**Background**

A specialist maker of painting equipment sells through dealers to plants that paint car bodies and other large goods. These plants need a six-axis painting robot arm that stands beside the line and sprays two-component paint. It is a premium product: uptime and finish weigh more than price.

**Goals**

- Reach 2800 mm from the main axes to the wrist, and carry 15 kg. The load's centre of gravity lies up to 200 mm ahead of its mounting face and 40 mm off the last axis.
- Turn at least 280° on the base. Each wrist axis makes at least two full turns.
- Reach 140°/s on each main axis and 330°/s on each wrist axis, moved singly.
- Offer four colours, circulating at 8 bar, and meter up to 650 mL of paint a minute. A colour change should waste little paint.
- Let no loose hose touch the work near the atomizer.
- Let a dealer's fitter change any main-axis motor without taking the arm down.

**Constraints**

- The booth air can hold explosive solvent vapour. Electrical parts must meet IEC 60079. Compressed air is on hand at 0.6 MPa; the controller stands outside.
- Surfaces collect overspray and are wiped with solvent.
- The floor has four M20 anchors on a 450 mm square.
- The tool is a bought rotary bell atomizer with an M140 x 2 ring and a 44 mm hose coupling at its rear.
- Supply hoses must stand a 250 N tug at every point where they are held.
- With its paint equipment the arm weighs no more than 620 kg, for the booths' floors.
- Volume is 400 a year. The maker is a machine builder with its own machine shop. Dies and moulds can't be paid back at this volume, and two fitters with a hoist must be able to build an arm.

The designer's answer:

**What a stretched arm asks of the joints**

The worst static case is the arm held level. I estimate 65 kg of moving upper arm at 0.8 m from the shoulder, 91 kg of forearm with motors and paint equipment at 1.7 m, and 16 kg of wrist at 2.8 m. The 15 kg load hangs at 3.1 m. That gives 9.81 x (52 + 155 + 45 + 47) = 2.9 kN m at the shoulder. The same forearm, wrist and load ask about 0.74 kN m of the elbow.

At the wrist, even with every offset laid end to end, the load is 125 + 66 + 200 + 40 = 431 mm from the roll axis. It would then pull with 15 x 9.81 x 0.431 = 63 N m. The bends chosen below never line up like that: the true lever is about 345 mm, or 51 N m, and the wrist's own moving parts add an estimated 8.

**Two equal arms, in aluminium**

Upper arm and forearm are 1400 mm each, on a shoulder 840 mm above the floor. Unequal arms would reach as far, but leave a larger dead zone near the base.

The moving castings are A356 aluminium. The upper arm's casting weighs about 50 kg. In iron with the same walls it would gain some 85 kg, or 0.54 kN m at the shoulder, which brings the total to 3.5 kN m and beyond the drive's rated 3.13. The base doesn't move, so it is cast iron.

A spring balancer would relieve the shoulder, but it would add an outside mechanism that collects overspray. By estimate the drive just carries the arm without one.

**Keeping vapour away from eight motors**

A flameproof housing for each motor would add weight, much of it far out. Instead, base, turret, upper arm and elbow housing form one room, purged with air. All eight motors stand in it, two of them for the pumps.

The air passes the joints through steel tubes of 58 mm bore, and the cables take the same way in a bundle 28 mm across at most. A flow switch at the elbow's vent closes above 80 L a minute and proves the purge. A pressure switch in the base watches the room afterwards. The encoders' battery lies in a sealed well outside it.

**Three hollow main joints**

Each main joint has a hollow cycloidal reducer, whose own bearings carry the tilting moment. A spur pair in front of it puts the motor beside the hollow centre.

- Waist: 34.86 x 84/24 = 122 to 1, with a 3 kW servo; 950 N m rated, 2850 peak.
- Shoulder: 35.61 x 88/24 = 131 to 1, with a 5.5 kW servo; 3130 N m rated, 7800 peak.
- Elbow: 36.75 x 84/24 = 129 to 1, with the waist's motor again; 980 N m rated, 2450 peak.

At 160°/s the shoulder motor turns at 26.7 x 131 = 3500 rpm, within its 4000. It gives full rated torque only up to 80°/s, and half at 160°/s.

The shoulder's peak torque pulls on one floor anchor with about 7.8/0.64 = 12 kN when the level arm points over a corner.

**Hoses through the middle of the wrist**

Hoses outside the wrist would rub on the work, so they go through it. Twelve lines fill about 22% of a 42 mm bore. Two bends of 70° let the flange turn up to 140° away from the forearm; two of 45° would give only 90°.

Motors in the wrist would put 9 kg at its end and need purged air there. They would also take about half of the shoulder's spare 0.2 kN m. I put them in the elbow instead. Three shafts run through the forearm and end in pinions round the hose way. One turns the first bend; the others drive nested tubes with bevel gears.

Each axis has 8 x 28/30 x 96/18 = 39.8 to 1. A 1.9 N m motor gives 76 N m before losses, and I rate roll, swivel and twist at 68, 65 and 62. Slim crossed roller bearings carry the three joints. Gears are 42CrMo4, hardened at the teeth.

**A forearm beam below the hose way**

The beam is 116 wide and 67 high, with 7 mm walls. Its section modulus is about 39 cm³, so the elbow's whole peak torque would stress it to 2450/39 = 63 MPa. Where the haunch at its root joins it I estimate up to 90 MPa, still to be tested, against a yield of about 165. The casting's fatigue under daily load changes has yet to be worked out.

**Paint close to the atomizer**

A colour changer at the floor would leave about 2.8 m more hose to empty. With a 4 mm bore that is 35 mL at every change. On the forearm, the hoses from regulator to atomizer hold about 22 mL.

Four acetal modules carry one valve each, and each colour circulates past its shut valve. A gear pump of 4.8 cm³ a turn gives 720 mL a minute at 150 rpm; a second one meters hardener. Acetal sleeves separate the pumps from their motors. An earth strip under the colour valves and leads at the test points drain charge from metal that sits in plastic.

**Making 400 a year**

Large housings are sand-cast with cores and then milled, since dies wouldn't pay. This asks for draft, reachable cores and stock on the seats. Covers and brackets are laser-cut sheet, bent where needed. Gears and shafts are turned; spur teeth are hobbed, and bevel teeth are milled with a ball cutter. The two bent hose liners are printed in PA12. Motors, reducers, bearings, seals, valves, pumps and atomizer are bought.

**Bench units, then the hoist**

Waist, elbow, forearm and wrist are built up on the bench, so two fitters lift finished units. The waist's and shoulder's reducers go in first, then upper arm, elbow, forearm and wrist. Paint equipment, hoses and harness follow, and the covers close last.

The waist motor lifts out of the neck and leaves by the turret's rear cover, as the shoulder motor does. The elbow motor leaves by the elbow cover. Each motor holds its joint's brake, and a makeshift prop could slip and drop the arm on the fitter. So the arm is first brought to where it can't fall. If the motor is dead, a hoist carries it there with the brake released.

- Shoulder: a service mode of the controller lays the arm back on its hard stop, 8° below level, where its own weight keeps it. The stop takes 2.9/0.2 = 14.5 kN, which presses the upper arm's lug with about 34 MPa. Twice that torque, since the masses are estimated, gives 68 MPa against a yield of about 165.
- Elbow: the upper arm leans 30° forward, and the forearm hangs straight down, 700 mm ahead of the waist's axis. A strap to the turret draws it in a little, so that it doesn't swing.

**Verdict on each target**

- Reach: met, 2800 mm.
- Payload: not shown yet. Roll needs about 59 of 68 N m, and the shoulder about 2.9 of 3.13 kN m, which leaves it only about 7%. Both rest on estimated masses, so the parts must be weighed. If the shoulder needs more than 3.13, it must get a stronger drive or a lighter arm.
- Travel: the waist turns 320° now; whether its shock absorbers leave 280° is to be checked. Met at the wrist, 1080° for each axis alone. The controller keeps the sum of the wrist's turns within one axis's travel.
- Speed: 160°/s at waist and elbow and at least 375°/s at the wrist meet the figures. The shoulder is geared for 160°/s too, but at 140°/s its lasting torque is 3.13 x 80/140 = 1.8 kN m, and the level arm asks 2.9. The motor's overload curve must be shown to cover the gap, or a larger motor chosen; this is then to be tested. Wrist axes that add up can't all run at top speed.
- Colours and flow: met, four and 720 mL a minute. Sealing at 8 bar and the total paint loss are to be tested.
- Hoses near the work: met; they run inside the wrist.
- Motor change: met. The waist's motor holds no weight, and for the other two the arm first rests on its stop or hangs down.
- Explosion protection: to be tested and certified.
- Wiping with solvent: paint, seals and hoses are to be tested.
- Floor and atomizer: met, with 22 mm holes on a 450 mm square and an M140 x 2 adapter with a 44 mm seat for the hose coupling.
- Hose tug: 250 N at 66 mm bends an upper-arm clamp stand to about 130 MPa at its screw holes, against a yield of about 205 for 304 sheet. The stand is 60 wide for this; at the clamp's own 46 it would see 190. The brackets at turret and elbow still need sums of their own. To be tested.
- Mass: 550 to 600 kg by estimate, without the shock absorbers; the arm must be weighed with them against the 620 kg.
- Volume and labour: met by the choice of processes; assembly time is to be tested. Cost: not costed.

**What I accept, and what stays open**

- Swivel play of 10 minutes of arc moves the cup by about 1 mm.
- The wrist hoses twist by 540° over 1.1 m, about 490° a metre, and are wear parts. A twisting test must set when they are changed, since uptime hangs on it.
- Motor cables have no reserve of twist at the ends of the shoulder's and elbow's travel. This stays open until they get more free length or prove their life there.
- The outside hose bundle bends tightly there, on an estimated 40 to 55 mm. This must be compared with the least radius for 8 mm PFA hose; if it is too tight, the bundle needs longer loops.
- Some poses collide before a stop is reached, so the controller needs interference zones.
- The roll and swivel seals run on aluminium castings, whose wear must be tested.

**Before release**

The model still lacks the shock absorbers and the stronger stops. No arm may be released without them.

The hard stops bear peak torque, not a crash at full speed, so a runaway arm could break through and hit someone. The three main axes need shock absorbers and stops that halt the loaded, stretched arm from 160°/s in a crash test; they may cost some travel, but must leave the waist its 280° and keep the shoulder's rear stop below level. Their stroke and seats have to be worked out, at the shoulder for about 2.2 kJ from the arm and the motor's own share on top.

design.py (build123d, millimetres) builds the pieces and their assembly, and ends with product, the parts list, where each made piece names the folder of its shop programs. Its other words: bodies: what moves as one, the first standing still; joins: how the copies of a body hold; joints: a tree, each at 0 in the pose drawn; stops: copies that meet at the end of a range; loops: pins that close a linkage; couples: gears, screws, belts and cables; order: each copy with the way it comes from, and how far; show: about six seconds of the product at work; stands: false if it is held, hung or bolted down; mounted: what a wall, door or bench holds; part_of: the larger machine; yearly: how many are made in a year; spec: the ratings, loads, sizes and flows of such a product; drives: what moves each axis; tools: tool points with their payload; harnesses: wires and cables with their ends, holds and runs, cut to length. Part 1 of 6:

FILE: design.py
"""Six-axis painting robot with a hollow three-roll wrist: reach 2800, payload 15 kg, purged for use in the booth."""
import contextlib
import functools
import math
from collections import namedtuple
from types import SimpleNamespace as Sizes

from build123d import *


# ---------------------------------------------------------------- axes and pose
SHOULDER_HEIGHT, UPPER_ARM, FOREARM = 840, 1400, 1400
WRIST_BEND, WRIST_OFFSET = 70, 125  # axis 5 leans 70 degrees from axes 4 and 6
POSE = Sizes(base=-29, arm=21, forearm=26.5, roll=-6, swivel=-125.6, tool=-1.9)
TRAVEL = Sizes(waist=160, shoulder=(-96, 184), elbow=165, wrist=540, overrun=2)  # from the stretched, upright arm

# ---------------------------------------------------------------- standards
PITCH = {3: 0.5, 4: 0.7, 5: 0.8, 6: 1, 8: 1.25, 10: 1.5, 12: 1.75, 16: 2, 20: 2.5}  # ISO 261
CLEAR = {3: 3.4, 4: 4.5, 5: 5.5, 6: 6.6, 8: 9, 10: 11, 12: 13.5, 16: 17.5, 20: 22}  # ISO 273
HEAD = {3: 5.5, 4: 7, 5: 8.5, 6: 10, 8: 13, 10: 16, 12: 18, 16: 24, 20: 30}  # ISO 4762
SOCKET = {3: 2.5, 4: 3, 5: 4, 6: 5, 8: 6, 10: 8, 12: 10, 16: 14, 20: 17}
KEY = {10: (3, 1.2), 14: (5, 2), 17: (5, 2), 24: (8, 3), 32: (10, 3)}  # DIN 6885: width, height above the shaft
WASHER = {5: (5.3, 10, 1), 6: (6.4, 12, 1.6), 8: (8.4, 16, 1.6), 12: (13, 24, 2.5), 16: (17, 30, 3), 20: (21, 37, 3)}  # ISO 7089
DIAMOND = Sizes(small=(6, 20), large=(10, 24), under=0.02, land=0.25, across=0.6)  # beside a dowel or a pilot it locates only across the line of the two; land, across: in diameters
CLINCH = Sizes(m=6, hole=8.7, shank=0.9, d=11, high=4)
CORD, FACE_SEAL, STACK_SEAL = 1.5, Sizes(bore=6, seat=8.8, depth=1.15), Sizes(bore=9.5, seat=12, depth=6.3, nose=2.2)  # O-rings, squeezed by 23% and 17%; each seat is narrower than its ring and keeps it
PLAY, PILOT_PLAY, TIGHT, BACKLASH, DRAFT = 0.04, 0.2, 0.02, 0.12, 1.5
FLAT_SEAL, SHIM = 0.5, 0.5  # gaskets of the bolted flanges, and the middle one of a set of shims in steps of 0.02
GASKET, SQUEEZED, COVER, LEDGE = 2.5, WASHER[6][2], 5, 24  # closed-cell foam, squeezed by 36% down to the washers that lie in it
COVER_EDGE = 0.5
GASKET_EYE = WASHER[6][1] - 0.4  # keeps its washer

# ---------------------------------------------------------------- drives
# reach, shoulder: from the flange to the shaft's end and to its shoulder; end: the DIN 332 thread in the shaft's end
BIG_MOTOR = Sizes(frame=174, diagonal=228, pilot=114.3, pcd=200, m=12, flange=18, gearbox=0, stack=175, brake=45, cap=45, cap_d=90, shaft=32, reach=56, shoulder=8, end=10, sockets=(42, 22))
MID_MOTOR = Sizes(frame=130, diagonal=164, pilot=110, pcd=145, m=8, flange=12, gearbox=0, stack=128, brake=42, cap=38, cap_d=84, shaft=24, reach=40, shoulder=8, end=8, sockets=(26, 22))
WRIST_MOTOR = Sizes(frame=60, diagonal=80, pilot=50, pcd=70, m=5, flange=8, gearbox=52, stack=84, brake=30, cap=22, cap_d=54, shaft=14, reach=39, shoulder=5, end=5, sockets=(16, 12))
PUMP_MOTOR = Sizes(frame=44, diagonal=60, pilot=40, pcd=52, m=4, flange=8, gearbox=0, stack=96, nose=42, shaft=10, reach=68)  # nose: its round gearhead, ahead of the flange
# Hollow cycloidal reducers. z runs from the output face toward the motor, x points at the motor.
J1 = Sizes(od=347, body=280, length=102, flange=(35, 70), case=(12, 316, 12), hub=250, bore=100, output=(9, 190, 16), ratio=34.86,
           module=2, wheel=84, pinion=24, motor=MID_MOTOR, room=272, floor=128, seat=150, link=25, motor_angle=50)
J2 = Sizes(od=440, body=360, length=101, flange=(35, 70), case=(16, 405, 12), hub=320, bore=138, output=(12, 250, 16), ratio=35.61,
           module=2.5, wheel=88, pinion=24, motor=BIG_MOTOR, room=354, floor=139, seat=167, link=25, motor_angle=245)
J3 = Sizes(od=250, body=210, length=73, flange=(23, 48), case=(12, 231, 10), hub=184, bore=74, output=(9, 135, 12), ratio=36.75,
           module=2, wheel=84, pinion=24, motor=MID_MOTOR, room=200, floor=99, seat=121, link=20)
SUN = Sizes(d=108, bore=74, screws=(6, 91, 6), proud=4, sunk=12)
WHEEL_WIDTH, PINION_WIDTH, PILOT_DEPTH = 20, 22, 3
END_WASHER = {5: (18, 2), 8: (31, 6.5), 10: (39, 8.5)}  # diameter and thickness for each end screw
TUBE = Sizes(d=70, bore=58, flange=100, thick=5, proud=4, screws=(4, 87, 5), seal=(70, 90, 10))
TUBE_BUSH = Sizes(bore=52, d=68, lip=5, length=12)
GREASE = Sizes(inlet=(-20, -64), outlet=2, way=8, drain_z=222)  # in beside the motor, through the reducer, and out in this gap of the output's bolt circle
POST = Sizes(flats=10, length=40, m=6, stud=8, clip=22, bundles=(28, 22, 16))  # clip: from its screw to the middle of its loop

# ---------------------------------------------------------------- base: x to the rear
BASE = Sizes(under=14, top=278, seat=235, wall=12, knee=150, well=364, hatch=300, plate=344, plate_thick=8, plate_z=18, plate_screws=(12, 324, 6),
             rows=((14, 213, 230, 28, 242), (110, 210, 226, 28, 239), (278, 204, 204, 82, 235), (322, 203, 200, 100, 234)),  # z, half width, front, corner, rear
             bolts=450, foot=130, foot_height=30, lid_face=250, lid=(60, 144, 276, 224), boss=(-124, 186, 96), boss_face=246, inlet=(-103, 84), edge=4, blend=40)
STOP = Sizes(angle=-36, half_lug=9, radius=230, block=(34, 26, 42))
# The hard stops lie the overrun beyond the controller's limits, and bear the drives' peak torque together with the arm's weight.
DOG = Sizes(back=186, front=203, width=76, high=40, sunk=28, tooth=15, reach=246, root=8.5, corner=7, screws=50, grip=12)  # its tooth bends first in a crash; it unbolts from outside
STOP_PIN = Sizes(d=20, length=90, proud=35, sleeve=(34, 30), boss=(44, 68), radius=174, puller=8)  # of the elbow
STOP_BLOCK = Sizes(radii=(182.5, 218.5), half=18, thick=30, sunk=15, angle=-67.5, dowel=(12, 30), dowels=4)  # dowelled to the shoulder reducer, under two of its screws
STOP_PAD = Sizes(d=10, length=8, proud=1.5, pocket=11.5, z=22)  # takes a light touch, and then sinks in until the metal faces meet
STOP_LUG = Sizes(radii=(182.5, 218.5), high=18.5)  # cast on the upper arm's inner face
TRANSIT = Sizes(y=62, z=126, length=170, height=98, depth=38, window=(128, 62), screws=(96, 80),
                cables=((-40, 14, 14), (-10, -14, 22), (18, -14, 16), (46, 18, 6), (44, -10, 12), (-48, -16, 12)))
NECK = Sizes(d=418, top=345, spigot=364, bored=74, screws=(18, 387, 10))  # the bore runs out into the turret's room, so the waist motor lifts out
BOARD = Sizes(at=(38, 155), length=170, width=70, holes=(160, 60), stand=10, thick=2.4)  # upright behind the cable box lid
MAST = Sizes(face=82, thick=6, radius=9, leg=(-47, 3), screws=((50, -35), (50, -9)), earths=((-10, 100), (-34, 100)))  # carries the board
COUPLER = Sizes(at=(50, 64), length=44, width=80, height=100, axis=75, feet=98)
BATTERY = Sizes(d=19.5, length=72, bore=20, depth=97, lead_way=17, socket=10, plug_at=20)  # lies behind the round cap, outside the purged room
PRESSURE_SWITCH = (116, -56)
SAFE_BOX = Sizes(at=(120, 12), length=22, width=24, height=92, feet=38, sockets=(82, 58, 38))  # joins the intrinsically safe circuits

# ---------------------------------------------------------------- turret: y up, z toward the upper arm
TURRET = Sizes(parting=50, face=62, front=195, back=-236, wall=12, sweep=(650, 478), neck=410, neck_top=455, notch=210, lip=6, gauge_pad=(49, 238, 34), boss=456, boss_top=206, boss_draft=1.2,
               rows=((-230, 224, 234, 405), (50, 242, 252, 398), (195, 222, 229, 402)),  # z, head radius, half width below, underside
               pad=(171, 449, 92, 66), pad_face=203, side_pad=(264, 532, 64), bracket_pad=(258, 606, 50), hatch_low=440, posts=((-20, 550), (118, 790)))
# ---------------------------------------------------------------- upper arm: y along it, z outward
ARM = Sizes(inner=212, outer=352, rim=358, hub=234, waist=153, waist_at=230, head=140, blend=220, edge=34, wall=10, web=16, rib=(32, 18), flange=222,
            cover=216, cover_neck=137, cover_top=307, top_cover=121, top_cover_length=203, corner=30, posts=((20, 235), (70, UPPER_ARM - 150)),
            earth=(-60, 225), mark=(20, 256), mark_pin=7.5, hatch_lean=30, hatch_top=100)
PLATE = Sizes(length=224, width=76, thick=4, z=364, at=((19, 395), (-22, 1050)), fix=(-56, 100), rows=56)
CLAMP = Sizes(length=76, width=46, half=28, bore=46, screws=58, sunk=10, pins=(64, 36), z=384, arm=((-10, 398, 13), (-10, 1059, -16)), turret=(268, 576, 45), elbow=(394, 258))
STAND = Sizes(thick=4, radius=5, foot=66, screws=26, width=60)  # wider than its clamp, for a tug on the hoses
GUSSET = Sizes(face=145, thick=6, foot=111, tip=4,  # carries the elbow's clamp; edge: x, z and radius, from the front of its foot round to its tip
               edge=((304, 141, 90), (339, 169, 2), (346, 143, 2), (408, 143, 2), (408, 170, 6), (345, 229, 6), (307, 234, 2), (283, 189, 45), (228, 163, 160)))
# ---------------------------------------------------------------- elbow and forearm: x forward, y toward the upper arm, z up
ELBOW = Sizes(near=160, parting=150, far=-125, drum=(-72, 5), radius=155, far_radius=146, shoulder=160, front=226, wall=8, ledge=20, edge=8,
              boss=280, boss_top=206, boss_back=134, mouth=(-108, 132, -116, 106), hatch_front=202, post=(60, 62), screws=((140, -116.5), (-106, -20, 66, 100)),
              dowel_z=-62, mark=(6, 182), lug=178, motor_pad=28, pinion_boss=77)  # the motor's pad stands on the wall round its pinion
HOOD = Sizes(front=266, under=-134, top=125, far_ease=3, socket=(152, -123, 114), corner=11, gap=1)  # cheek, roof and chin close over the forearm's root; socket: near side, floor, ceiling
EAR = Sizes(rear=(56, 17), front=(106, 36), thick=20, ledge=2, screws=((70, 10), (95, 21)))  # on the roof, behind the hose bracket: along the slope, and above it
BEAM = Sizes(root=262, width=116, top=-48, under=-115, corners=(12, 25, 25), wall=7, pocket=30, floor=20, plugs=(500, 720, 940), holes=(600, 820, 1040), hole_z=-88)
HAUNCH = Sizes(length=130, near=75, far=-100, top=6, under=-118, corners=(20, 25, 70))  # leads the beam's walls round the gear pockets
RAIL = Sizes(size=40, z=56, nuts=(690, 905), short=14, bracket=(40, 24, 3), front_nut=28)
SLIDER = Sizes(head=(22, 13.5, 5), neck=(7.8, 4.7), lead=0.8)  # for slot 8; its neck is higher than the slot's lips are thick, so its screw doesn't clamp the rail
CONDUIT = Sizes(d=50, wall=3, start=535, seat=56, socket=(7, 24), flange=(60, 2), pad=(76, 8), bracket=(545, 645), screw_z=-70)
PUMPS = Sizes(y=108, z=(30, -70), sleeve=60, spigot=(28, 3), plate=322, plate_thick=12, length=56, size=(60, 56), tie=25.5, bolts=(22, 19), blocks=(54, 106), reliefs=(14, 44), earths=(-10, -30))
VALVES = Sizes(plate=(562, 934, 17, 104), thick=6, face=62, manifold=(562, 620, 6, 106), fix=((591, 97), (611, 28), (742, 28)), blocks=(781, 847), block=(66, 88), regulator=907, z=61,
               dump=591, hardener=(577, 605), inlet=22, gallery=40, hardener_gallery=58, middle=42,  # hardener: its valve and its solvent's
               chamber=(8, 27.5), seat=4, screws=66, pilot=(15, 11),
               ports=(((21, 10), (16, 30), (-4, 30)), ((23, 4), (16, 23), (-2, 33), (-5, 13))), knobs=(((-14, 2, 26),), ((-20, -12, 22), (5, -17, 22))))  # of the two flush modules
STACK = Sizes(colours=4, pitch=29, top=78, edge=2, back_z=26, loop_y=51, plug=6, ties=((34, 16), (54, 69)), end_plate=12, tie=6, sunk=7, pilot_turn=-60)  # each colour comes in at the upper port, and circulates back from the lower
ANGLED = Sizes(bend=45, knee=12, neck=12, length=26, d=13, nut=15.5, bore=6, colours=60, hardener=10)  # the stack's hose fittings, and how far they are turned up from ahead
MIXER = Sizes(length=50, size=(44, 44), screws=30, tops=(14, 36))
BOND = Sizes(thick=0.5, width=22, eye=10.5, lug=1)  # a strip under the colour valves, and ring lugs under the test points, lead their charge to earth
PORT = Sizes(m=10, pitch=1, stud=8, long_stud=20, spread=10)  # M10 x 1; steel goes into acetal with the long stud
# ---------------------------------------------------------------- wrist: z runs along each axis, away from the point where two axes meet
CONE = Sizes(nose=62, front=71, back=207, flange=12, small=91, large=120, screws=(8, 216, 6), nose_screws=(8, 163, 5), plugs=((135, -45), (135, 135)), dowels=112, extra_screws=56)
KNUCKLE = Sizes(tangent=54, rear=75, front=66, end=62, screws=(8, 117, 5), ring=12, ring_screws=(12, 120, 4), core=98, ledge=(6, 16, 20))  # ledge: thickness, width and slope
SWIVEL = Sizes(tangent=46, radius=56, step=108, screw_z=40.5, screw_seat=50.5, lead=0.8, ring=7, ring_screws=(8, 100, 4))
HUB = Sizes(seat=88, key=(8, 7, 22), key_depth=4, key_over=1.5, keyway=47.3, run_out=(25, 3, 35.5))  # DIN 6885 A: clocks the swivel and carries axis 5's torque; run_out: diameter, width and centre of the keyway's relief
HUB_NUT = Sizes(m=90, pitch=1, d=100, thick=6, relief=2)  # clamps the inner ring of axis 5's bearing
FLANGE = Sizes(d=110, face=66, pilot=80, screws=(6, 60, 4), dowels=(0, 120), tool_screws=(6, 95, 5))
FLANGE_DOWEL = (5, 16)  # they carry the torque of axis 6
HOLLOW = 50  # the hose way through the wrist
LINER = Sizes(d=49.4, bore=42, bend=28, end=34, seal=(45, 2.5), groove=(45.8, 3.2), land=2.5)  # its O-rings are squeezed by 16%
# Each spur mesh has 0.1 of backlash, which lasts until its centres close by 0.14; the gears are lapped in pairs once they are hard
# Their play at the joints: roll 8, swivel 10, twist 14 minutes of arc. Shims set the bevels' mesh.
SPUR = Sizes(module=1.5, ring=96, pinion=18, shaft_gear=28, motor_gear=30, gearbox=8, spread=25, first=141, step=22, width=14, motor_ways=(124, 171, 206), backlash=0.05)
BEVEL = Sizes(module=3, cone=90 - WRIST_BEND / 2, outer=32, inner=24, face=9.5, backlash=0.015)
ROLLER4, ROLLER5, ROLLER6 = (130, 146, 8), (90, 106, 8), (70, 86, 8)  # slim crossed roller bearings
NIP = 0.2  # what clamps one of their rings stands this far off its own seat, so that the screws bear on the ring
THIN80, THIN60, SHAFT_BEARING, NEEDLES = (80, 100, 10), (60, 75, 7), (17, 30, 7), (12, 18, 12)
TAIL_NEEDLES, THRUST_WASHER = (8, 12, 10), (8, 21, 1)  # BK0810 and AS0821: each gear shaft's tail runs in the motor plate, so its gear lies between two bearings
LIP4, LIP5, LIP6, SHAFT_SEAL = (135, 143, 4), (100, 108, 4), (75, 83, 4), (20, 28, 6)
PINION_SEAL, SEAL_RACE = (22, 30, 4), (17, 22, 13)  # keep the wrist's grease out of the beam
THIN_AT = 36  # where the inner bevel gears bear
SHAFT = Sizes(d=17, body=20, tube=22, bore=16, spigot=24, collar=10, pin=5, pin_length=22, gear=(12, 13, 24), hub=27, nose=23, end_float=1.5, tail=9, end_play=0.4)
ATOMIZER = Sizes(adapter=16, thread=140, ring=(158, 36), body=142, knee=250, bend=60, head=(128, 130), nose=(122, 64, 74), cup=55, seam=90, body_seams=(178, 202))


def sin(degrees):
    return math.sin(math.radians(degrees))


def cos(degrees):
    return math.cos(math.radians(degrees))


def tan(degrees):
    return math.tan(math.radians(degrees))


def polar(radius, degrees):
    return radius * cos(degrees), radius * sin(degrees)


def centre_distance(joint):
    return joint.module * (joint.wheel + joint.pinion) / 2


# ---------------------------------------------------------------- frames
UP, DOWN, AHEAD, BEHIND, NEAR, FAR = (0, 0, 1), (0, 0, -1), (1, 0, 0), (-1, 0, 0), (0, 1, 0), (0, -1, 0)
BASE_AT = Rot(0, 0, POSE.base)
TURRET_AT = Rot(90, 0, 0)
ARM_AT = TURRET_AT * Pos(0, SHOULDER_HEIGHT) * Rot(0, 0, POSE.arm)
FORE_AT = Pos((ARM_AT * Pos(0, UPPER_ARM)).position) * Rot(0, -POSE.forearm, 0) * Rot(0, 0, 180)
J1_IN_BASE = Pos(0, 0, BASE.seat)
J1_AT = J1_IN_BASE * Rot(0, 0, J1.motor_angle)
J2_IN_TURRET = Pos(0, SHOULDER_HEIGHT, ARM.inner) * Rot(0, 0, J2.motor_angle) * Rot(180, 0, 0)
J2_IN_ARM = Pos(0, 0, ARM.inner) * Rot(180, 0, 0)
J3_IN_ARM = Pos(0, UPPER_ARM) * J2_IN_ARM
J3_IN_ELBOW = Plane((0, ARM.inner, 0), x_dir=BEHIND, z_dir=FAR).location
J4_IN_FORE = Plane((FOREARM, 0, 0), x_dir=DOWN, z_dir=BEHIND).location  # x points to the inside of the bend
ROUND_THE_BEND = Plane((0, 0, 0), x_dir=(cos(WRIST_BEND), 0, sin(WRIST_BEND)), z_dir=(sin(WRIST_BEND), 0, -cos(WRIST_BEND))).location
OTHER_END = Pos(0, 0, WRIST_OFFSET) * Rot(180, 0, 0)
CONE_AT = FORE_AT * J4_IN_FORE
KNUCKLE_AT = CONE_AT * Rot(0, 0, -POSE.roll)
J5_AT = KNUCKLE_AT * ROUND_THE_BEND
SWIVEL_AT = J5_AT * Rot(0, 0, POSE.swivel) * OTHER_END
J6_AT = SWIVEL_AT * ROUND_THE_BEND
TOOL_AT = J6_AT * Rot(0, 0, POSE.tool)
BELL_IN_TOOL = Pos(0, 0, ATOMIZER.knee) * Rot(0, -ATOMIZER.bend, 0)

# ---------------------------------------------------------------- holes and seats
Cut = namedtuple("Cut", "kind mouths out d depth lead above pitch point", defaults=(0, 0, 0, 140))


def thread(mouths, out, m, depth, pitch=0, above=0):
    return Cut("thread", mouths, out, m, depth, above=above, pitch=pitch or PITCH[m])


def hole(mouths, out, d, depth, above=0):
    return Cut("hole", mouths, out, d, depth, above=above)


def reamed(mouths, out, d, depth):
    return Cut("reamed", mouths, out, d, depth)


def spot(mouths, out, d, depth, above=0):
    """A spot face or counterbore."""
    return Cut("spot", mouths, out, d, depth, above=above)


def sunk(mouths, out, m, depth, above=0):
    """A hole for an ISO 10642 countersunk screw."""
    return Cut("sunk", mouths, out, CLEAR[m], depth, lead=(2.24 * m - CLEAR[m]) / 2, above=above)


def recess(mouths, out, d, depth, above=0):
    return Cut("recess", mouths, out, d, depth, above=above)


def seat(mouths, out, d, depth, lead=0.5):
    """An H7 bore with a lead-in."""
    return Cut("seat", mouths, out, d, depth, lead=lead)


def bearing_seat(mouths, out, bearing):
    """An N7 bore that grips a bearing's outer ring."""
    return seat(mouths, out, bearing[1] - TIGHT, bearing[2])


def sliding_seat(mouths, out, bearing, end_float=0):
    """An H7 bore, into which a bearing's outer ring is pushed by hand."""
    return seat(mouths, out, bearing[1] + PLAY / 2, bearing[2] + end_float)


def radial(radius, angle, z):
    """Mouth and way out of a hole that points at the z axis."""
    return [(*polar(radius, angle), z)], (*polar(1, angle), 0)


def witness(mouths, out):
    """One of the two dots that stand side by side when an axis is at its zero"""
    return hole(mouths, out, 2, 1, above=1)._replace(point=118)


def circle_of(pattern, z, start=None, centre=(0, 0)):
    """The points of a bolt circle (count, diameter, thread), the first at half a step unless start says otherwise."""
    count, d = pattern[:2]
    first = 180 / count if start is None else start
    return [(centre[0] + d / 2 * cos(first + 360 * k / count), centre[1] + d / 2 * sin(first + 360 * k / count), z) for k in range(count)]


def corners_of(length, width):
    return [(a * length / 2, b * width / 2) for a in (-1, 1) for b in (-1, 1)]


def point(at, *xyz):
    return tuple((at * Pos(*xyz)).position)


def way(at, *xyz):
    return tuple((at * Pos(*xyz)).position - at.position)


def moved(at, cuts, prefix=""):
    return {prefix + name: cut._replace(mouths=[point(at, *p) for p in cut.mouths], out=way(at, *cut.out)) for name, cut in cuts.items()}


def facing(mouth, out):
    return Plane(mouth, z_dir=out).location


def chamfered(profile):
    """A closed (r, z) profile in which a third number chamfers that corner."""
    points = []
    for k, corner in enumerate(profile):
        if len(corner) == 2:
            points.append(corner)
            continue
        for other in (profile[k - 1], profile[(k + 1) % len(profile)]):
            share = corner[2] / math.dist(corner[:2], other[:2])
            points.append((corner[0] + (other[0] - corner[0]) * share, corner[1] + (other[1] - corner[1]) * share))
    return points


def outline(*corners):
    """A polygon in which a third number rounds that corner."""
    area = sum(a[0] * b[1] - b[0] * a[1] for a, b in zip(corners, corners[1:] + corners[:1]))
    with BuildSketch() as sketch:
        Polygon(*[c[:2] for c in (corners if area > 0 else corners[::-1])], align=None)
        for x, y, radius in (c for c in corners if len(c) == 3):
            fillet(sketch.vertices().sort_by_distance((x, y, 0))[0], radius)
    return sketch.sketch


def half_section(profile):
    return Plane.XZ * outline(*chamfered(profile))


def ring(bore, d, z0, z1, edge=0.3):
    return [(bore / 2, z0, edge), (d / 2, z0, edge), (d / 2, z1, edge), (bore / 2, z1, edge)]


def turned(profile):
    with BuildPart() as piece:
        revolve(half_section(profile), Axis.Z)
    return piece.part


def cut_profile(cut):
    r, top = cut.d / 2, cut.above
    mouth = [(r + cut.lead + top, top), (r, -cut.lead)] if cut.lead else [(r, top)]
    if cut.kind in ("spot", "recess", "seat"):
        return [(0, top), *mouth, (r, -cut.depth), (0, -cut.depth)]
    core, depth = r - cut.pitch / 2, cut.depth + (cut.kind == "reamed")
    tap_hole = [(core, -depth), (core, -depth - 2 * cut.pitch)] if cut.pitch else []
    return [(0, top), *mouth, (r, -depth), *tap_hole, (0, -depth - 2 * cut.pitch - core / tan(cut.point / 2))]


def machine(cuts):
    """Takes the holes and seats out of the part that is being built."""
    for cut in cuts.values():
        tool = turned(cut_profile(cut))
        with Locations(*[facing(p, cut.out) for p in cut.mouths]):
            add(tool, mode=Mode.SUBTRACT)


def disc(d, x=0, y=0):
    with BuildSketch() as sketch:
        with Locations((x, y)):
            Circle(d / 2)
    return sketch.sketch


def panel(x0, x1, y0, y1, radius=0):
    return outline(*[(x, y, radius) if radius else (x, y) for x, y in ((x0, y0), (x1, y0), (x1, y1), (x0, y1))])


def centred(x, y, length, width, radius=0):
    return panel(x - length / 2, x + length / 2, y - width / 2, y + width / 2, radius)


def sector(inner, outer, half):
    with BuildSketch() as sketch:
        Circle(outer)
        Circle(inner, mode=Mode.SUBTRACT)
        add(outline((0, 0), polar(2 * outer, -half), polar(2 * outer, half)), mode=Mode.INTERSECT)
        fillet(sketch.vertices(), 2)
    return sketch.sketch


def level(z):
    return Plane.XY.offset(z)


def side(y):
    """The plane at y, with x and z as its axes; it faces -y."""
    return Plane.XZ.offset(-y)


def across(x):
    return Plane.YZ.offset(x)


def rounded_boss(foot, height, taper, radius):
    """A cast boss with its top edge rounded."""
    with BuildPart() as boss:
        extrude(foot, height, taper=taper)
        fillet(boss.faces().sort_by(Axis((0, 0, 0), foot.face().normal_at()))[-1].edges(), radius)
    return boss.part


def plate(shape, thick, *holes, window=None):
    """A flat piece. holes: (points, diameter)."""
    with BuildPart() as piece:
        with BuildSketch():
            add(shape)
            if window:
                add(window, mode=Mode.SUBTRACT)
            for points, d in holes:
                with Locations(*[p[:2] for p in points]):
                    Circle(d / 2, mode=Mode.SUBTRACT)
        extrude(amount=thick)
    return piece.part


# ---------------------------------------------------------------- bent sheet
Bend = namedtuple("Bend", "start end angle radius")  # the flange lies to the left of the line


def k_factor(radius, thick):
    return 0.38 if radius <= thick else 0.43


def allowance(angle, radius, thick):
    return math.radians(abs(angle)) * (radius + k_factor(radius, thick) * thick)


def folded(blank, thick, bends):
    for bend in bends:
        along = Vector(bend.end) - Vector(bend.start)
        line, zone = Plane(bend.start, x_dir=along, z_dir=UP), allowance(bend.angle, bend.radius, thick)
        flange = blank & (line * Solid.make_box(along.length, 500, 400, Plane((0, zone / 2, -200))))
        rest = blank - line * Solid.make_box(along.length, 500, 400, Plane((0, -zone / 2, -200)))
        hinge = Axis(line.from_local_coords((0, -zone / 2, thick + bend.radius if bend.angle > 0 else -bend.radius)), along)
        edge = [f for f in rest.faces() if abs(line.to_local_coords(f.center()).Y + zone / 2) < 1e-4 and f.normal_at().dot(line.y_dir) > 0.999]
        with BuildPart() as piece:
            add(rest)
            revolve(edge, hinge if bend.angle > 0 else -hinge, abs(bend.angle))
            add(flange.translate(line.y_dir * -zone).rotate(hinge, bend.angle))
        blank = piece.part
    return blank


# ---------------------------------------------------------------- gears
def half_tooth(radius, module, teeth, backlash):
    """Half the angle, in degrees, that a 20 degree involute tooth takes at that radius."""
    pitch = module * teeth / 2
    pressure = math.acos(min(1, pitch * cos(20) / radius))
    return math.degrees((math.pi * module / 2 - backlash) / (2 * pitch) + tan(20) - math.radians(20) - math.tan(pressure) + pressure)


def tip_radius(module, teeth):
    return module * (teeth / 2 + 1)


def tooth_gaps(module, teeth, backlash):
    """The gaps of a spur gear that has a tooth on +x."""
    tip = tip_radius(module, teeth) + 0.1
    root = module * (teeth / 2 - 1.25)
    low = max(root, module * teeth / 2 * cos(20))
    low = low if low > root + 0.2 else root
    flank = [(r, half_tooth(r, module, teeth, backlash)) for r in (low, (low + tip) / 2, tip)]
    step = 360 / teeth
    with BuildSketch() as gap:
        with BuildLine():
            ThreePointArc(*[polar(r, a) for r, a in flank])
            ThreePointArc(*[polar(r, step - a) for r, a in flank])
            Polyline(polar(*flank[2]), polar(tip + 1, step / 2), polar(tip, step - flank[2][1]))
            ThreePointArc(polar(root, flank[0][1]), polar(root, step / 2), polar(root, step - flank[0][1]))
            for a in (flank[0][1], step - flank[0][1]) if low > root else ():
                Line(polar(root, a), polar(low, a))
        make_face()
    return Sketch([Rot(0, 0, step * k) * gap.face() for k in range(teeth)])


def cut_teeth(module, teeth, z0, z1, backlash=BACKLASH):
    extrude(level(z0) * tooth_gaps(module, teeth, backlash), z1 - z0, dir=UP, mode=Mode.SUBTRACT)


def keyway_top(shaft):
    return shaft / 2 + KEY[shaft][1] + 0.3


def cut_keyway(shaft, z0, z1):
    extrude(level(z0) * panel(0, keyway_top(shaft), -KEY[shaft][0] / 2, KEY[shaft][0] / 2), z1 - z0, mode=Mode.SUBTRACT)


def add_key(shaft, z0, z1):
    width, proud = KEY[shaft]
    extrude(Plane.YZ * centred(0, (z0 + z1) / 2, width - 0.02, z1 - z0, width / 2 - 0.1), shaft / 2 + proud)


def meshed(turn, teeth, other_teeth, toward):
    """The turn at which a spur gear meshes with one that stands at turn; it lies toward that angle from it."""
    return toward + 180 + (180 + (toward - turn) * teeth) / other_teeth


def cone_distance(teeth):
    return BEVEL.module * teeth / 2 / sin(BEVEL.cone)


def on_cone(distance, height):
    """(r, z) of the point at that distance from a bevel gear's apex and that height above its pitch cone."""
    return distance * sin(BEVEL.cone) + height * cos(BEVEL.cone), distance * cos(BEVEL.cone) - height * sin(BEVEL.cone)


def bevel_head(teeth, bore, neck):
    """A bevel gear's blank, from its bore over toe and heel to its neck."""
    heel = cone_distance(teeth)
    toe = heel - BEVEL.face
    down_to = lambda distance, d: on_cone(distance, (d / 2 - distance * sin(BEVEL.cone)) / cos(BEVEL.cone))
    return [down_to(toe, bore), on_cone(toe, BEVEL.module * toe / heel), on_cone(heel, BEVEL.module), down_to(heel, neck)]


def bevel_gap(teeth):
    """One flank of a gap at the heel, as three (across, height) points from the top down, and the height of its round root."""
    virtual = teeth / cos(BEVEL.cone)
    pitch = BEVEL.module * virtual / 2
    flank = []
    for radius in (pitch + 1.2 * BEVEL.module, pitch, pitch - BEVEL.module):
        along, wide = polar(radius, 180 / virtual - half_tooth(radius, BEVEL.module, virtual, BEVEL.backlash))
        flank.append((wide, along - pitch))
    return flank, flank[2][1] - 0.8 * flank[2][0]


def cut_bevel_teeth(teeth):
    """Straight bevel teeth, with a gap on +x."""
    heel = cone_distance(teeth)
    flank, root = bevel_gap(teeth)
    sections = []
    for share in ((heel - BEVEL.face - 3) / heel, (heel + 9) / heel):
        at = lambda wide, high: Vector(on_cone(heel, high)[0], wide, on_cone(heel, high)[1]) * share
        left, right = [at(w, h) for w, h in flank], [at(-w, h) for w, h in flank]
        sections.append(Wire([Edge.make_three_point_arc(*left), Edge.make_three_point_arc(left[2], at(0, root), right[2]),
                              Edge.make_three_point_arc(*right[::-1]), Edge.make_line(right[0], left[0])]))
    with PolarLocations(0, teeth):
        add(Solid.make_loft(sections, True), mode=Mode.SUBTRACT)


# ---------------------------------------------------------------- seats of the three main joints
def case_side_cuts(j):
    """What carries a reducer's case and its motor."""
    motor, axis = j.motor, (centre_distance(j), 0)
    return {
        "case pilot": seat([(0, 0, j.flange[1])], DOWN, j.body + PILOT_PLAY, j.length + 1 - j.flange[1], 1),
        "gear room": recess([(0, 0, j.length + 1)], DOWN, j.room, j.floor - j.length - 1),
        "seal seat": seat([(0, 0, j.floor)], DOWN, TUBE.seal[1], TUBE.seal[2] + 0.5, 1),
        "tube way": recess([(0, 0, j.floor + TUBE.seal[2] + 0.5)], DOWN, SUN.bore, j.seat - j.floor - 7),
        "case threads": thread(circle_of(j.case, j.flange[1]), DOWN, j.case[2], 2.5 * j.case[2] - 7),
        "motor pilot": seat([(*axis, j.seat)], UP, motor.pilot, 6),
        "motor face": recess([(*axis, j.seat + 3)], UP, motor.diagonal + 3, 3),
        "pinion way": recess([(*axis, j.seat - 6)], UP, 2 * tip_radius(j.module, j.pinion) + 7, j.seat - j.length - 7),
        "motor threads": thread(circle_of((4, motor.pcd), j.seat, centre=axis), UP, motor.m, 1.25 * motor.m + 5.5),
        "grease inlet face": spot([(*GREASE.inlet, j.seat + 3)], UP, 18, 2),
        "grease inlet": thread([(*GREASE.inlet, j.seat + 1)], UP, PORT.m, j.seat - j.floor + 4, PORT.pitch),
    }


def outlet_angle(j):
    return GREASE.outlet * 360 / j.output[0]


def grease_outlet(j, z):
    return [(*polar(j.output[1] / 2, outlet_angle(j)), z)]


def output_side_cuts(j):
    """What is bolted to a reducer's output. The waist's grease goes on through a drilling to the base's side."""
    return {
        "grease outlet": hole(grease_outlet(j, 0), UP, GREASE.way - 1, BASE.seat - GREASE.drain_z) if j is J1 else thread(grease_outlet(j, -j.link), DOWN, PORT.m, j.link + 2, PORT.pitch),
        "output pilot": seat([(0, 0, PILOT_DEPTH)], UP, j.hub + PILOT_PLAY, PILOT_DEPTH),
        "tube seat": seat([(0, 0, 0)], UP, TUBE.d, j.link + 3),
        "output holes": hole(circle_of(j.output, 0), UP, CLEAR[j.output[2]], j.link + 4),
        "dowel hole": reamed([(j.output[1] / 2, 0, 0)], UP, 10, 13),
        "screw face": recess([(0, 0, -j.link - 3)], DOWN, j.output[1] + WASHER[j.output[2]][1] + 1, 3),
        "tube threads": thread(circle_of(TUBE.screws, -j.link), DOWN, TUBE.screws[2], 13),
    }


# ---------------------------------------------------------------- base
FLOOR_BOLTS = corners_of(BASE.bolts, BASE.bolts)
LID_SCREWS = [(a * (BASE.lid[2] / 2 - 11), b * (BASE.lid[3] / 2 - 11)) for a in (-1, 0, 1) for b in (-1, 0, 1) if a or b]
LID_IN_BASE = Plane((BASE.lid_face, *BASE.lid[:2]), x_dir=NEAR, z_dir=AHEAD).location
TRANSIT_IN_LID = Pos(TRANSIT.y - BASE.lid[0], TRANSIT.z - BASE.lid[1])
BUFFERS_IN_BASE = [Rot(0, 0, STOP.angle + s * STOP.half_lug) * Pos(STOP.radius, s * (STOP.block[1] / 2 + 0.1), BASE.top) for s in (-1, 1)]
BATTERY_MOUTH = (BASE.boss_face - 3, *BASE.boss[:2])
DRAIN_MOUTH = (grease_outlet(J1, 0)[0][0], 206, GREASE.drain_z)
BASE_CUTS = {
    "reducer well": recess([(0, 0, BASE.top)], UP, BASE.well, BASE.top - BASE.seat - PILOT_DEPTH),
    "floor plate seat": recess([(0, 0, BASE.under)], DOWN, BASE.plate + 3, BASE.plate_z - BASE.under),
    **moved(J1_IN_BASE, output_side_cuts(J1)),
    "floor plate threads": thread(circle_of(BASE.plate_screws, BASE.plate_z), DOWN, 6, 12),
    "drain way": hole([DRAIN_MOUTH], NEAR, PORT.m - PORT.pitch, DRAIN_MOUTH[1] - grease_outlet(J1, 0)[0][1] + 4, above=1)._replace(point=118),
    "drain thread": thread([DRAIN_MOUTH], NEAR, PORT.m, PORT.stud + 3, PORT.pitch, above=1)._replace(point=118),
    "floor bolt holes": hole([(*p, 0) for p in FLOOR_BOLTS], DOWN, CLEAR[20], BASE.foot_height + 1),
    "floor dowel holes": reamed([(x, BASE.bolts / 2, 0) for x in (-170, 170)], DOWN, 12, 16),  # 12 H7
    "buffer threads": thread([tuple(at.position) for at in BUFFERS_IN_BASE], UP, 8, 18),
    "zero dot": witness([(*polar(STOP.radius, STOP.angle), BASE.rows[-1][0])], UP),
    "lid threads": thread([point(LID_IN_BASE, *p) for p in LID_SCREWS], AHEAD, 6, 12),
    "plug recess": recess([(BASE.boss_face, *BASE.boss[:2])], AHEAD, BASE.boss[2] - 12, 3),
    "battery lead way": hole([BATTERY_MOUTH], AHEAD, BATTERY.lead_way, BATTERY.depth + 8),
    "battery well": hole([BATTERY_MOUTH], AHEAD, BATTERY.bore, BATTERY.depth)._replace(point=118),
    "plug thread": thread([BATTERY_MOUTH], AHEAD, 25, 18, pitch=1.5),  # M25 x 1.5
    "inlet face": spot([(BASE.boss_face, *BASE.inlet)], AHEAD, 40, 8),
    "inlet thread": thread([(BASE.boss_face - 8, *BASE.inlet)], AHEAD, 20, 26, pitch=1.5),
}


def base_plan(row, inset=0):
    z, half, front, corner, rear = row
    half, front, rear = half - inset, front - inset, rear - inset
    knee, blend = BASE.knee - inset / 2, BASE.blend - inset
    return level(z) * outline((rear, half - 9, 10), (corner - front, half, blend), (-front, half - corner, blend), (-front, corner - half, blend),
                              (corner - front, -half, blend), (knee, -half, 200), (rear, rear - knee - half, 10))


def lid_outline(inset=0):
    return centred(0, 0, BASE.lid[2] - 2 * inset, BASE.lid[3] - 2 * inset, 10)


@functools.cache
def base_outside(stock=0):
    with BuildSketch(level(BASE.top)) as lug:
        add(outline((0, 0), polar(320, STOP.angle - STOP.half_lug), polar(320, STOP.angle + STOP.half_lug)))
        Circle(NECK.d / 2 + 4, mode=Mode.SUBTRACT)
    with BuildPart() as stop:
        loft([base_plan(row) for row in BASE.rows[2:]], ruled=True)
        extrude(lug.sketch, 50, taper=DRAFT, mode=Mode.INTERSECT)
    with BuildPart() as base:
        loft([base_plan(row) for row in BASE.rows[:3]], ruled=True)
        sharp = base.part
        fillet(base.faces().sort_by(Axis.Z)[-1].edges(), 9)
        add(sharp & extrude(lug.sketch, -12, mode=Mode.PRIVATE))
        add(stop.part)
        extrude(side(-50) * outline((196, BASE.top + 1), (245, BASE.top - 26), (245, BASE.top + 1)), -270, mode=Mode.SUBTRACT)
        for x, y in corners_of(BASE.bolts + 50 - BASE.foot, BASE.bolts + 50 - BASE.foot):
            foot = level(BASE.under) * centred(x, y, BASE.foot, BASE.foot, 24)
            add(rounded_boss(foot, BASE.foot_height - BASE.under, DRAFT, BASE.edge))
            extrude(foot, -BASE.under - stock, taper=DRAFT)
        extrude(LID_IN_BASE * Pos(0, 0, -LEDGE) * lid_outline(), LEDGE + stock)
        add(rounded_boss(across(BASE.boss_face - 90) * disc(BASE.boss[2] + 180 * tan(5), *BASE.boss[:2]), 90, 5, BASE.edge))
    return base.part


@functools.cache
def base_room():
    ceiling = BASE.seat - J1.link - 3
    with BuildPart() as room:
        loft([base_plan(row, BASE.wall) for row in BASE.rows[:3]], ruled=True)
        extrude(level(BASE.plate_z + 18) * disc(800), ceiling - BASE.plate_z - 18, mode=Mode.INTERSECT)
        fillet(room.faces().filter_by(Plane.XY).edges(), 6)
        extrude(disc(BASE.hatch), 50)
        x, y, z = BATTERY_MOUTH
        extrude(across(x - BATTERY.depth - 6) * panel(y - 18, y + 18, z - 18, ceiling + 16, 14), BATTERY.depth, mode=Mode.SUBTRACT)
        extrude(LID_IN_BASE * Pos(0, -12, -50) * centred(0, 0, BASE.lid[2] - 2 * LEDGE - 8, BASE.lid[3] - 2 * LEDGE - 40, 14), 70)
    return room.part


def make_base():
    with BuildPart() as base:
        add(base_outside())
        add(base_room(), mode=Mode.SUBTRACT)
        machine(BASE_CUTS)
    return base.part


# ---------------------------------------------------------------- neck flange: carries the first reducer's case and motor
BAND_TOP = NECK.top - BASE.seat
DOG_ANGLE = STOP.angle + 180 - J1.motor_angle
DOG_IN_NECK = Pos(0, 0, J1.flange[1] + DOG.sunk) * Rot(0, 0, DOG_ANGLE) * Rot(180, 0, 0)
DOG_SCREWS = [(s * DOG.screws / 2, DOG.sunk / 2) for s in (-1, 1)]
DOG_CUTS = {"counterbores": spot([(DOG.front, *p) for p in DOG_SCREWS], AHEAD, 17, DOG.front - DOG.back - DOG.grip),
            "screw holes": hole([(DOG.back + DOG.grip, *p) for p in DOG_SCREWS], AHEAD, CLEAR[10], DOG.grip + 0.5)}


def neck_screws(z):
    """The stop dog takes the place of one."""
    return circle_of(NECK.screws, z, DOG_ANGLE)[1:]


NECK_CUTS = {
    **case_side_cuts(J1),
    "turret screw counterbores": spot(neck_screws(J1.flange[1]), DOWN, 18, 12),
    "turret screw holes": hole(neck_screws(J1.flange[1] + 12), DOWN, CLEAR[10], BAND_TOP - J1.flange[1] - 7),
}
NECK_DOG_CUTS = moved(DOG_IN_NECK, {"dog threads": thread([(DOG.back, *p) for p in DOG_SCREWS], AHEAD, 10, 20.5)})
NECK_DOT = {"zero dot": witness(*radial(NECK.d / 2 - 25 * tan(DRAFT), DOG_ANGLE + 180, J1.flange[1] + 25))}


def dog_outline():
    half, tooth = DOG.width / 2 - PLAY, DOG.tooth / 2
    corners = [(DOG.back, half, DOG.corner + 0.5), (DOG.front, half, 1), (DOG.front, tooth, DOG.root), (DOG.reach, tooth, 2)]
    return outline(*corners, *[(x, -y, radius) for x, y, radius in corners[::-1]])


def dog_pocket():
    """Its walls take the dog's side load."""
    return DOG_IN_NECK * panel(DOG.back, DOG.back + 44, -DOG.width / 2, DOG.width / 2, DOG.corner)


def make_stop_dog():
    with BuildPart() as dog:
        extrude(dog_outline(), DOG.high)
        machine(DOG_CUTS)
    return dog.part


@functools.cache
def neck_outside(stock=0):
    under = J1.flange[1]
    with BuildPart() as neck:
        extrude(level(under) * disc(NECK.d), BAND_TOP - under + stock, taper=DRAFT)
        if stock:
            extrude(level(under) * disc(NECK.d), -stock, taper=DRAFT)
        extrude(level(BAND_TOP) * disc(NECK.spigot - PLAY + 2 * stock), 6, taper=3 if stock else 0)
        for boss in (disc(J1.room + 26), disc(J1.motor.frame + 8, centre_distance(J1)), centred(centre_distance(J1), 0, J1.motor.frame, J1.motor.frame, 14)):
            extrude(level(BAND_TOP) * boss, J1.seat + 3 - BAND_TOP, taper=DRAFT)
    return neck.part


def make_neck_flange():
    with BuildPart() as neck:
        add(neck_outside())
        extrude(dog_pocket(), DOG.high, mode=Mode.SUBTRACT)
        machine(NECK_CUTS | NECK_DOG_CUTS | NECK_DOT)
    return neck.part


# ---------------------------------------------------------------- turret
def turret_outline(row, inset=0, low=0):
    _, radius, half, under = row
    radius, half, under = radius - inset, half - inset, max(under, low) + inset
    rise = SHOULDER_HEIGHT - under
    touch = math.degrees(math.acos(radius / math.hypot(half, rise)) - math.atan2(rise, half))
    x, y = polar(radius, touch)
    with BuildSketch() as sketch:
        with BuildLine():
            Polyline((-x, SHOULDER_HEIGHT + y), (-half, under), (half, under), (x, SHOULDER_HEIGHT + y))
            ThreePointArc((x, SHOULDER_HEIGHT + y), (0, SHOULDER_HEIGHT + radius), (-x, SHOULDER_HEIGHT + y))
        make_face()
        fillet(sketch.vertices().group_by(Axis.Y)[0], 18)
    return sketch.sketch


def turret_hatch(inset=0):
    return turret_outline(TURRET.rows[0], 4 + inset, TURRET.hatch_low)


def turret_sweep(inset=0):
    """What lies in front of the upright face and of the curve in which it runs out to the deck."""
    face, (high, low) = TURRET.face - inset, TURRET.sweep
    with BuildSketch(Plane.YZ) as sketch:
        with BuildLine():
            TangentArc((high, face), (low - inset, TURRET.front + 1), tangent=(-1, 0))
            Polyline((low - inset, TURRET.front + 1), (1200, TURRET.front + 1), (1200, face), (high, face))
        make_face()
    return sketch.sketch


HATCH_RADIUS = TURRET.rows[0][1] - 15
TURRET_SCREWS = ([(polar(HATCH_RADIUS, a)[0], SHOULDER_HEIGHT + polar(HATCH_RADIUS, a)[1]) for a in range(0, 181, 36)]
                 + [(s * x, y) for s in (-1, 1) for x, y in ((211, 715), (214, 590), (213, 460), (72, 455))])
J1_IN_TURRET = TURRET_AT.inverse() * J1_AT
BRACKET_SCREWS = [(TURRET.bracket_pad[0], TURRET.bracket_pad[1] - 4, z) for z in (14, 46)]
TURRET_CUTS = {
    **moved(J2_IN_TURRET, {"case seat": recess([(0, 0, ARM.inner - TURRET.boss_top)], DOWN, J2.od + 2, J2.flange[1] - ARM.inner + TURRET.boss_top), **case_side_cuts(J2)}),
    **moved(J1_IN_TURRET, {"neck pilot": seat([(0, 0, BAND_TOP)], DOWN, NECK.spigot + PILOT_PLAY, NECK.bored, 1), "neck threads": thread(neck_screws(BAND_TOP), DOWN, 10, 25)}),
    "cover threads": thread([(*p, TURRET.back) for p in TURRET_SCREWS], DOWN, 6, 12),
    "post faces": spot([(*p, TURRET.face - 22) for p in TURRET.posts], DOWN, 18, 2),
    "post threads": thread([(*p, TURRET.face - 20) for p in TURRET.posts], DOWN, POST.m, POST.stud + 2),
    "bracket threads": thread(BRACKET_SCREWS, AHEAD, 8, 14),
    **moved(Pos(0, SHOULDER_HEIGHT), {"zero dot": witness(*radial(TURRET.boss / 2 + 3 - (TURRET.front - TURRET.face) * tan(TURRET.boss_draft), ARM.mark[0], TURRET.front))}),
}

@functools.cache
def turret_outside(stock=0):
    t = TURRET
    with BuildPart() as notch:
        extrude(level(t.front - 30) * panel(-t.notch / 2 - 15, t.notch / 2 + 15, NECK.top - 15, t.neck_top + 15), 30.3)
        whole = notch.part
        extrude(level(t.front - 30) * panel(-t.notch / 2, t.notch / 2, NECK.top, t.neck_top, 8), 40, taper=-3, mode=Mode.SUBTRACT)
        fillet(notch.faces().sort_by(Axis.Z)[-1].inner_wires()[0].edges(), t.lip)
    with BuildPart() as turret:
        loft([level(row[0]) * turret_outline(row) for row in t.rows], ruled=True)
        extrude(turret_sweep(), 300, both=True, mode=Mode.SUBTRACT)
        fillet([e for e in turret.edges() if e.bounding_box().min.Z > t.face - 1 and (abs(e.center().X) > 1 or not t.sweep[1] - 5 < e.center().Y < t.sweep[0] + 5)], 8)
        add(whole - notch.part, mode=Mode.SUBTRACT)
        extrude(Plane.ZX.offset(NECK.top - stock) * disc(t.neck), t.neck_top + 3 - NECK.top + stock)
        angle, reach, width = t.gauge_pad
        for shape in (disc(t.boss + 6), Rot(0, 0, angle) * panel(t.boss / 2 - 10, reach, -width / 2, width / 2, 5)):
            extrude(Pos(0, SHOULDER_HEIGHT, t.face) * shape, t.boss_top - t.face + stock, taper=t.boss_draft)
        extrude(Pos(0, SHOULDER_HEIGHT, t.face) * shape, t.parting - t.face, taper=-t.boss_draft)
        for s in (-1, 1):  # pads for the lifting brackets
            extrude(level(t.front - 40) * centred(s * t.pad[0], t.pad[1], t.pad[2] + 12, t.pad[3] + 12, 14), t.pad_face - t.front + 40 + stock, taper=7)
        for (x, y, high), (z0, z1) in ((t.side_pad, (-30, 66)), (t.bracket_pad, (0, 58))):
            extrude(across(x) * panel(y - high / 2, y + high / 2, z0, z1, 8), -30)
        extrude(level(t.back - stock) * turret_hatch(), 10 + stock)
    return turret.part


@functools.cache
def turret_room():
    t, motor = TURRET, point(J2_IN_TURRET, centre_distance(J2), 0)
    pad = ARM.inner - J2.seat - 3
    with BuildPart() as room:
        loft([level(row[0]) * turret_outline(row, t.wall) for row in t.rows], ruled=True)
        extrude(turret_sweep(t.wall), 300, both=True, mode=Mode.SUBTRACT)
        extrude(level(t.back + 20) * panel(-300, 300, 0, 1200), t.front - t.back - 40, mode=Mode.INTERSECT)
        extrude(level(t.front - 42) * panel(-t.notch / 2 - t.wall, t.notch / 2 + t.wall, NECK.top, t.sweep[0]), 40, mode=Mode.SUBTRACT)
        extrude(Plane.ZX.offset(NECK.top - 10) * disc(NECK.spigot - 6), t.neck_top - NECK.top + 10)
        extrude(level(t.back - 10) * turret_hatch(LEDGE - 2), 40)
        for boss in (disc(J2.motor.diagonal + 12, *motor[:2]), disc(190, 0, SHOULDER_HEIGHT)):
            extrude(level(pad) * boss, 40, taper=-5, mode=Mode.SUBTRACT)
        for post in t.posts:
            extrude(level(t.face - 22) * disc(26, *post), 100, taper=-3, mode=Mode.SUBTRACT)
        extrude(across(t.bracket_pad[0] - 26) * centred(t.bracket_pad[1] - 4, 30, 28, 60, 10), 30, mode=Mode.SUBTRACT)
    return room.part


def make_turret():
    with BuildPart() as turret:
        add(turret_outside())
        add(turret_room(), mode=Mode.SUBTRACT)
        machine(TURRET_CUTS)
    return turret.part


STOP_BLOCK_IN_J2 = Pos(0, 0, J2.flange[0]) * Rot(0, 0, STOP_BLOCK.angle) * Rot(180, 0, 0)
STOP_BLOCK_SCREWS = [polar(J2.case[1] / 2, s * 180 / J2.case[0]) for s in (-1, 1)]
STOP_BLOCK_GRIP = STOP_BLOCK.thick - STOP_BLOCK.sunk
STOP_BLOCK_DOWELS = [polar(J2.case[1] / 2, s * STOP_BLOCK.dowels) for s in (-1, 1)]
STOP_PADS_IN_BLOCK = [Rot(0, 0, s * STOP_BLOCK.half) * facing((sum(STOP_BLOCK.radii) / 2, 0, STOP_PAD.z), (0, s, 0)) for s in (-1, 1)]
STOP_BLOCK_CUTS = {"counterbores": spot([(*p, STOP_BLOCK.thick) for p in STOP_BLOCK_SCREWS], UP, 20, STOP_BLOCK.sunk),
                   "screw holes": hole([(*p, STOP_BLOCK_GRIP) for p in STOP_BLOCK_SCREWS], UP, 13, STOP_BLOCK_GRIP + 0.5),
                   "dowel holes": reamed([(*p, STOP_BLOCK.thick) for p in STOP_BLOCK_DOWELS], UP, STOP_BLOCK.dowel[0] - TIGHT, STOP_BLOCK.thick + 0.5)}
STOP_PAD_CUTS = {f"pad pocket {k + 1}": spot([tuple(at.position)], way(at, *UP), STOP_PAD.pocket, STOP_PAD.length - STOP_PAD.proud) for k, at in enumerate(STOP_PADS_IN_BLOCK)}
STOP_PIN_GROUND = STOP_PIN.d + 2 * TIGHT  # s6, pressed into its reamed hole
STOP_PIN_PROFILE = [(0, 0), (STOP_PIN_GROUND / 2, 0, 1.5), (STOP_PIN_GROUND / 2, STOP_PIN.length, 1.5), (0, STOP_PIN.length)]
STOP_PIN_CUTS = {"puller thread": thread([(0, 0, 0)], DOWN, STOP_PIN.puller, 12)._replace(point=118)}


def make_stop_pin():
    return machined(STOP_PIN_PROFILE, STOP_PIN_CUTS)


def make_stop_block():
    with BuildPart() as piece:
        extrude(sector(*STOP_BLOCK.radii, STOP_BLOCK.half), STOP_BLOCK.thick)
        machine(STOP_BLOCK_CUTS | STOP_PAD_CUTS)
    return piece.part


# ---------------------------------------------------------------- upper arm
def arm_outline(inset=0):
    lean = math.degrees(math.atan2(ARM.waist - ARM.head, UPPER_ARM - ARM.waist_at))
    x, y = polar(ARM.head - inset, lean)
    foot = x + (UPPER_ARM + y) * tan(lean)
    with BuildSketch() as sketch:
        with BuildLine():
            Polyline((-x, UPPER_ARM + y), (-foot, 0), (foot, 0), (x, UPPER_ARM + y))
            ThreePointArc((x, UPPER_ARM + y), (0, UPPER_ARM + ARM.head - inset), (-x, UPPER_ARM + y))
        make_face()
        add(Rot(0, 0, 90) * disc(2 * (ARM.hub - inset)))
        fillet(sketch.vertices().filter_by_position(Axis.Y, 100, 300), ARM.blend + inset)
    return sketch.sketch


def shoulder_cover_outline(inset=0):
    with BuildSketch() as sketch:
        add(Rot(0, 0, 90) * disc(2 * (ARM.cover - inset)))
        add(panel(inset - ARM.cover_neck, ARM.cover_neck - inset, 0, ARM.cover_top - inset))
        fillet(sketch.vertices().filter_by_position(Axis.Y, 100, 200), ARM.blend - 20 + inset)
        fillet(sketch.vertices().group_by(Axis.Y)[-1], max(ARM.corner - inset, 14))
    return sketch.sketch


def shoulder_hatch(inset):
    """The opening under the shoulder cover is egg-shaped, so that the arm's twist passes round it without a notch"""
    radius, lean = ARM.cover - inset, ARM.hatch_lean
    x, y = polar(radius, lean)
    with BuildSketch() as sketch:
        with BuildLine():
            Polyline((x, y), (0, radius / sin(lean)), (-x, y))
            ThreePointArc((-x, y), (0, -radius), (x, y))
        make_face()
        fillet(sketch.vertices().sort_by(Axis.Y)[-1], ARM.hatch_top + LEDGE - inset)
    return sketch.sketch


def top_cover_outline(inset=0):
    radius, low = ARM.top_cover - inset, inset - ARM.top_cover_length
    with BuildSketch() as sketch:
        with BuildLine():
            Polyline((-radius, 0), (-radius, low), (radius, low), (radius, 0))
            ThreePointArc((radius, 0), (0, radius), (-radius, 0))
        make_face()
        fillet(sketch.vertices().group_by(Axis.Y)[0], max(ARM.corner - inset, 14))
    return sketch.sketch


def both_sides(*points):
    return [(s * x, y) for x, y in points for s in (-1, 1)]


ARM_PARTING = (ARM.inner + ARM.outer) / 2
SHOULDER_SCREWS = both_sides(*[polar(ARM.cover - 15, a) for a in (-70, -30, 10)], (144, 169), (74, ARM.cover_top - 15))
TOP_SCREWS = [(0, ARM.top_cover - 13), *both_sides(polar(ARM.top_cover - 13, 22), (ARM.top_cover - 13, -79), (63, 13 - ARM.top_cover_length))]
PLATES_IN_ARM = [Pos(*PLATE.at[0], PLATE.z) * Rot(0, 0, 180), Pos(*PLATE.at[1], PLATE.z)]
PLATE_SCREWS = [(x, s * PLATE.rows / 2) for x in PLATE.fix for s in (-1, 1)]
PLATE_BOSSES = [point(at, *p) for at in PLATES_IN_ARM for p in PLATE_SCREWS]
MARK_IN_ARM = Rot(0, 0, ARM.mark[0]) * Pos(ARM.hub, 0, ARM.mark[1]) * Rot(0, 92, 0)
ARM_FLOOR = ARM.inner + 26
LUG_MIDDLE = J2.motor_angle - STOP_BLOCK.angle - 180 - sum(TRAVEL.shoulder) / 2  # opposite the stop block at half travel
LUG_SPREAD = 180 - (TRAVEL.shoulder[1] - TRAVEL.shoulder[0]) / 2 - TRAVEL.overrun - STOP_BLOCK.half - math.degrees(2 * STOP_PAD.proud / sum(STOP_BLOCK.radii))
ELBOW_PIN = (0, UPPER_ARM - STOP_PIN.radius)
ARM_CUTS = {
    **moved(J2_IN_ARM, output_side_cuts(J2), "shoulder "),
    **moved(J3_IN_ARM, output_side_cuts(J3), "elbow "),
    "shoulder cover threads": thread([(*p, ARM.rim) for p in SHOULDER_SCREWS], UP, 6, 12),
    "top cover threads": thread([(x, UPPER_ARM + y, ARM.rim) for x, y in TOP_SCREWS], UP, 6, 12),
    "plate threads": thread(PLATE_BOSSES, UP, 6, 14),
    "post faces": spot([(*p, ARM_FLOOR + 2) for p in (*ARM.posts, ARM.earth)], UP, 18, 2, above=16),
    "post threads": thread([(*p, ARM_FLOOR) for p in ARM.posts], UP, POST.m, POST.stud + 2),
    "earth thread": thread([(*ARM.earth, ARM_FLOOR)], UP, 6, 10),
    "elbow stop pin hole": reamed([(*ELBOW_PIN, ARM.inner)], DOWN, STOP_PIN.d, STOP_PIN.length - STOP_PIN.proud + 1)._replace(point=118),
    **moved(Pos(0, UPPER_ARM), {"zero dot": witness(*radial(ARM.head - 7.5, -ELBOW.mark[0], ARM.inner + 4))}),  # the forearm stands square to the arm
}
MARK_SEAT = {"mark thread": thread([(0, 0, 0)], UP, 4, 7.5), "mark pin hole": reamed([(ARM.mark_pin, 0, 0)], UP, 3, 6.5)._replace(point=118)}
ARM_MARK_CUTS = moved(MARK_IN_ARM, MARK_SEAT)


def stop_lug_outline(stock=0):
    (inner, outer), more = STOP_LUG.radii, math.degrees(stock / STOP_LUG.radii[0])
    return Rot(0, 0, LUG_MIDDLE) * sector(inner - stock, outer + stock, LUG_SPREAD + more)


def arm_body(inset):
    """The arm's drafted and rounded body, or with inset the room in it."""
    depth = ARM.outer - ARM_PARTING - inset
    with BuildPart() as body:
        extrude(level(ARM_PARTING) * arm_outline(inset), depth, taper=2)
        fillet(body.faces().sort_by(Axis.Z)[-1].edges(), ARM.edge - inset)
        mirror(about=level(ARM_PARTING))
    return body.part


@functools.cache
def arm_outside(stock=0):
    rise = 36
    flare = -rise * tan(3)
    with BuildPart() as arm:
        add(arm_body(0))
        for rim in (shoulder_cover_outline(flare), Pos(0, UPPER_ARM) * top_cover_outline(flare)):
            extrude(level(ARM.rim - rise) * rim, rise + stock, taper=3)
        for flange in (disc(2 * (ARM.flange - flare)), disc(2 * ARM.head - 12, 0, UPPER_ARM)):
            extrude(level(ARM.inner - PILOT_DEPTH + rise) * flange, -rise - stock, taper=3)
        extrude(level(ARM.inner) * stop_lug_outline(stock), PILOT_DEPTH + STOP_LUG.high + stock, dir=DOWN, taper=2 if stock else 0)
        for x, y, z in PLATE_BOSSES:
            extrude(level(ARM.outer - 2) * disc(17, x, y), z - ARM.outer + 2 + stock, taper=3)
        extrude(MARK_IN_ARM * outline((-24, -14), (12, -12), (12, 12), (-24, 14)), -8, taper=-5)
    return arm.part


@functools.cache
def arm_room():
    with BuildPart() as room:
        add(arm_body(ARM.wall))
        for shape, hatch, y in ((shoulder_cover_outline, shoulder_hatch, 0), (top_cover_outline, top_cover_outline, UPPER_ARM)):
            extrude(level(ARM.rim - 20) * (Pos(0, y) * shape(-6)), 10, mode=Mode.SUBTRACT)
            extrude(level(ARM_PARTING + 20) * (Pos(0, y) * hatch(LEDGE)), ARM.rim - ARM_PARTING)
        for j, y, radius in ((J2, 0, ARM.hub), (J3, UPPER_ARM, ARM.head)):
            extrude(level(ARM.inner + ARM.web) * disc(2 * (radius - ARM.wall), 0, y), -ARM.wall, taper=-30, mode=Mode.SUBTRACT)  # feeds the flange's rim as the casting freezes
            extrude(level(ARM.inner + j.link + 3) * disc(j.output[1] + 40, 0, y), -j.link, taper=-35, mode=Mode.SUBTRACT)
        for at, rim in zip(PLATES_IN_ARM, (ARM.cover_top - 10, UPPER_ARM - ARM.top_cover_length + 10)):  # ribs feed the plates' bosses from the hatch rims
            for x, y, _ in (point(at, along, 0) for along in PLATE.fix):
                ends = sorted((rim, y + math.copysign(PLATE.width / 2, y - rim)))
                extrude(level(ARM.outer - ARM.rib[1]) * panel(x - ARM.rib[0] / 2, x + ARM.rib[0] / 2, *ends, 6), ARM.wall, taper=-10, mode=Mode.SUBTRACT)
        for post in (*ARM.posts, ARM.earth):
            extrude(level(ARM_FLOOR - 4) * centred(*post, ARM.rib[0], 110, 6), -ARM.web, taper=-10, mode=Mode.SUBTRACT)
            extrude(level(ARM_FLOOR + 2) * disc(24, *post), -24, taper=-10, mode=Mode.SUBTRACT)
        extrude(level(ARM.inner + STOP_PIN.boss[1]) * disc(STOP_PIN.boss[0], *ELBOW_PIN), 4 - STOP_PIN.boss[1], taper=-12, mode=Mode.SUBTRACT)
        extrude(MARK_IN_ARM * disc(24), -17, mode=Mode.SUBTRACT)
    return room.part


def make_upper_arm():
    with BuildPart() as arm:
        add(arm_outside())
        add(arm_room(), mode=Mode.SUBTRACT)
        machine(ARM_CUTS | ARM_MARK_CUTS)
    return arm.part


# ---------------------------------------------------------------- elbow housing
CHIN_SLOPE, ROOF_SLOPE = ((ELBOW.radius - abs(z - ELBOW.drum[1])) / (HOOD.front - ELBOW.shoulder) for z in (HOOD.under, HOOD.top))
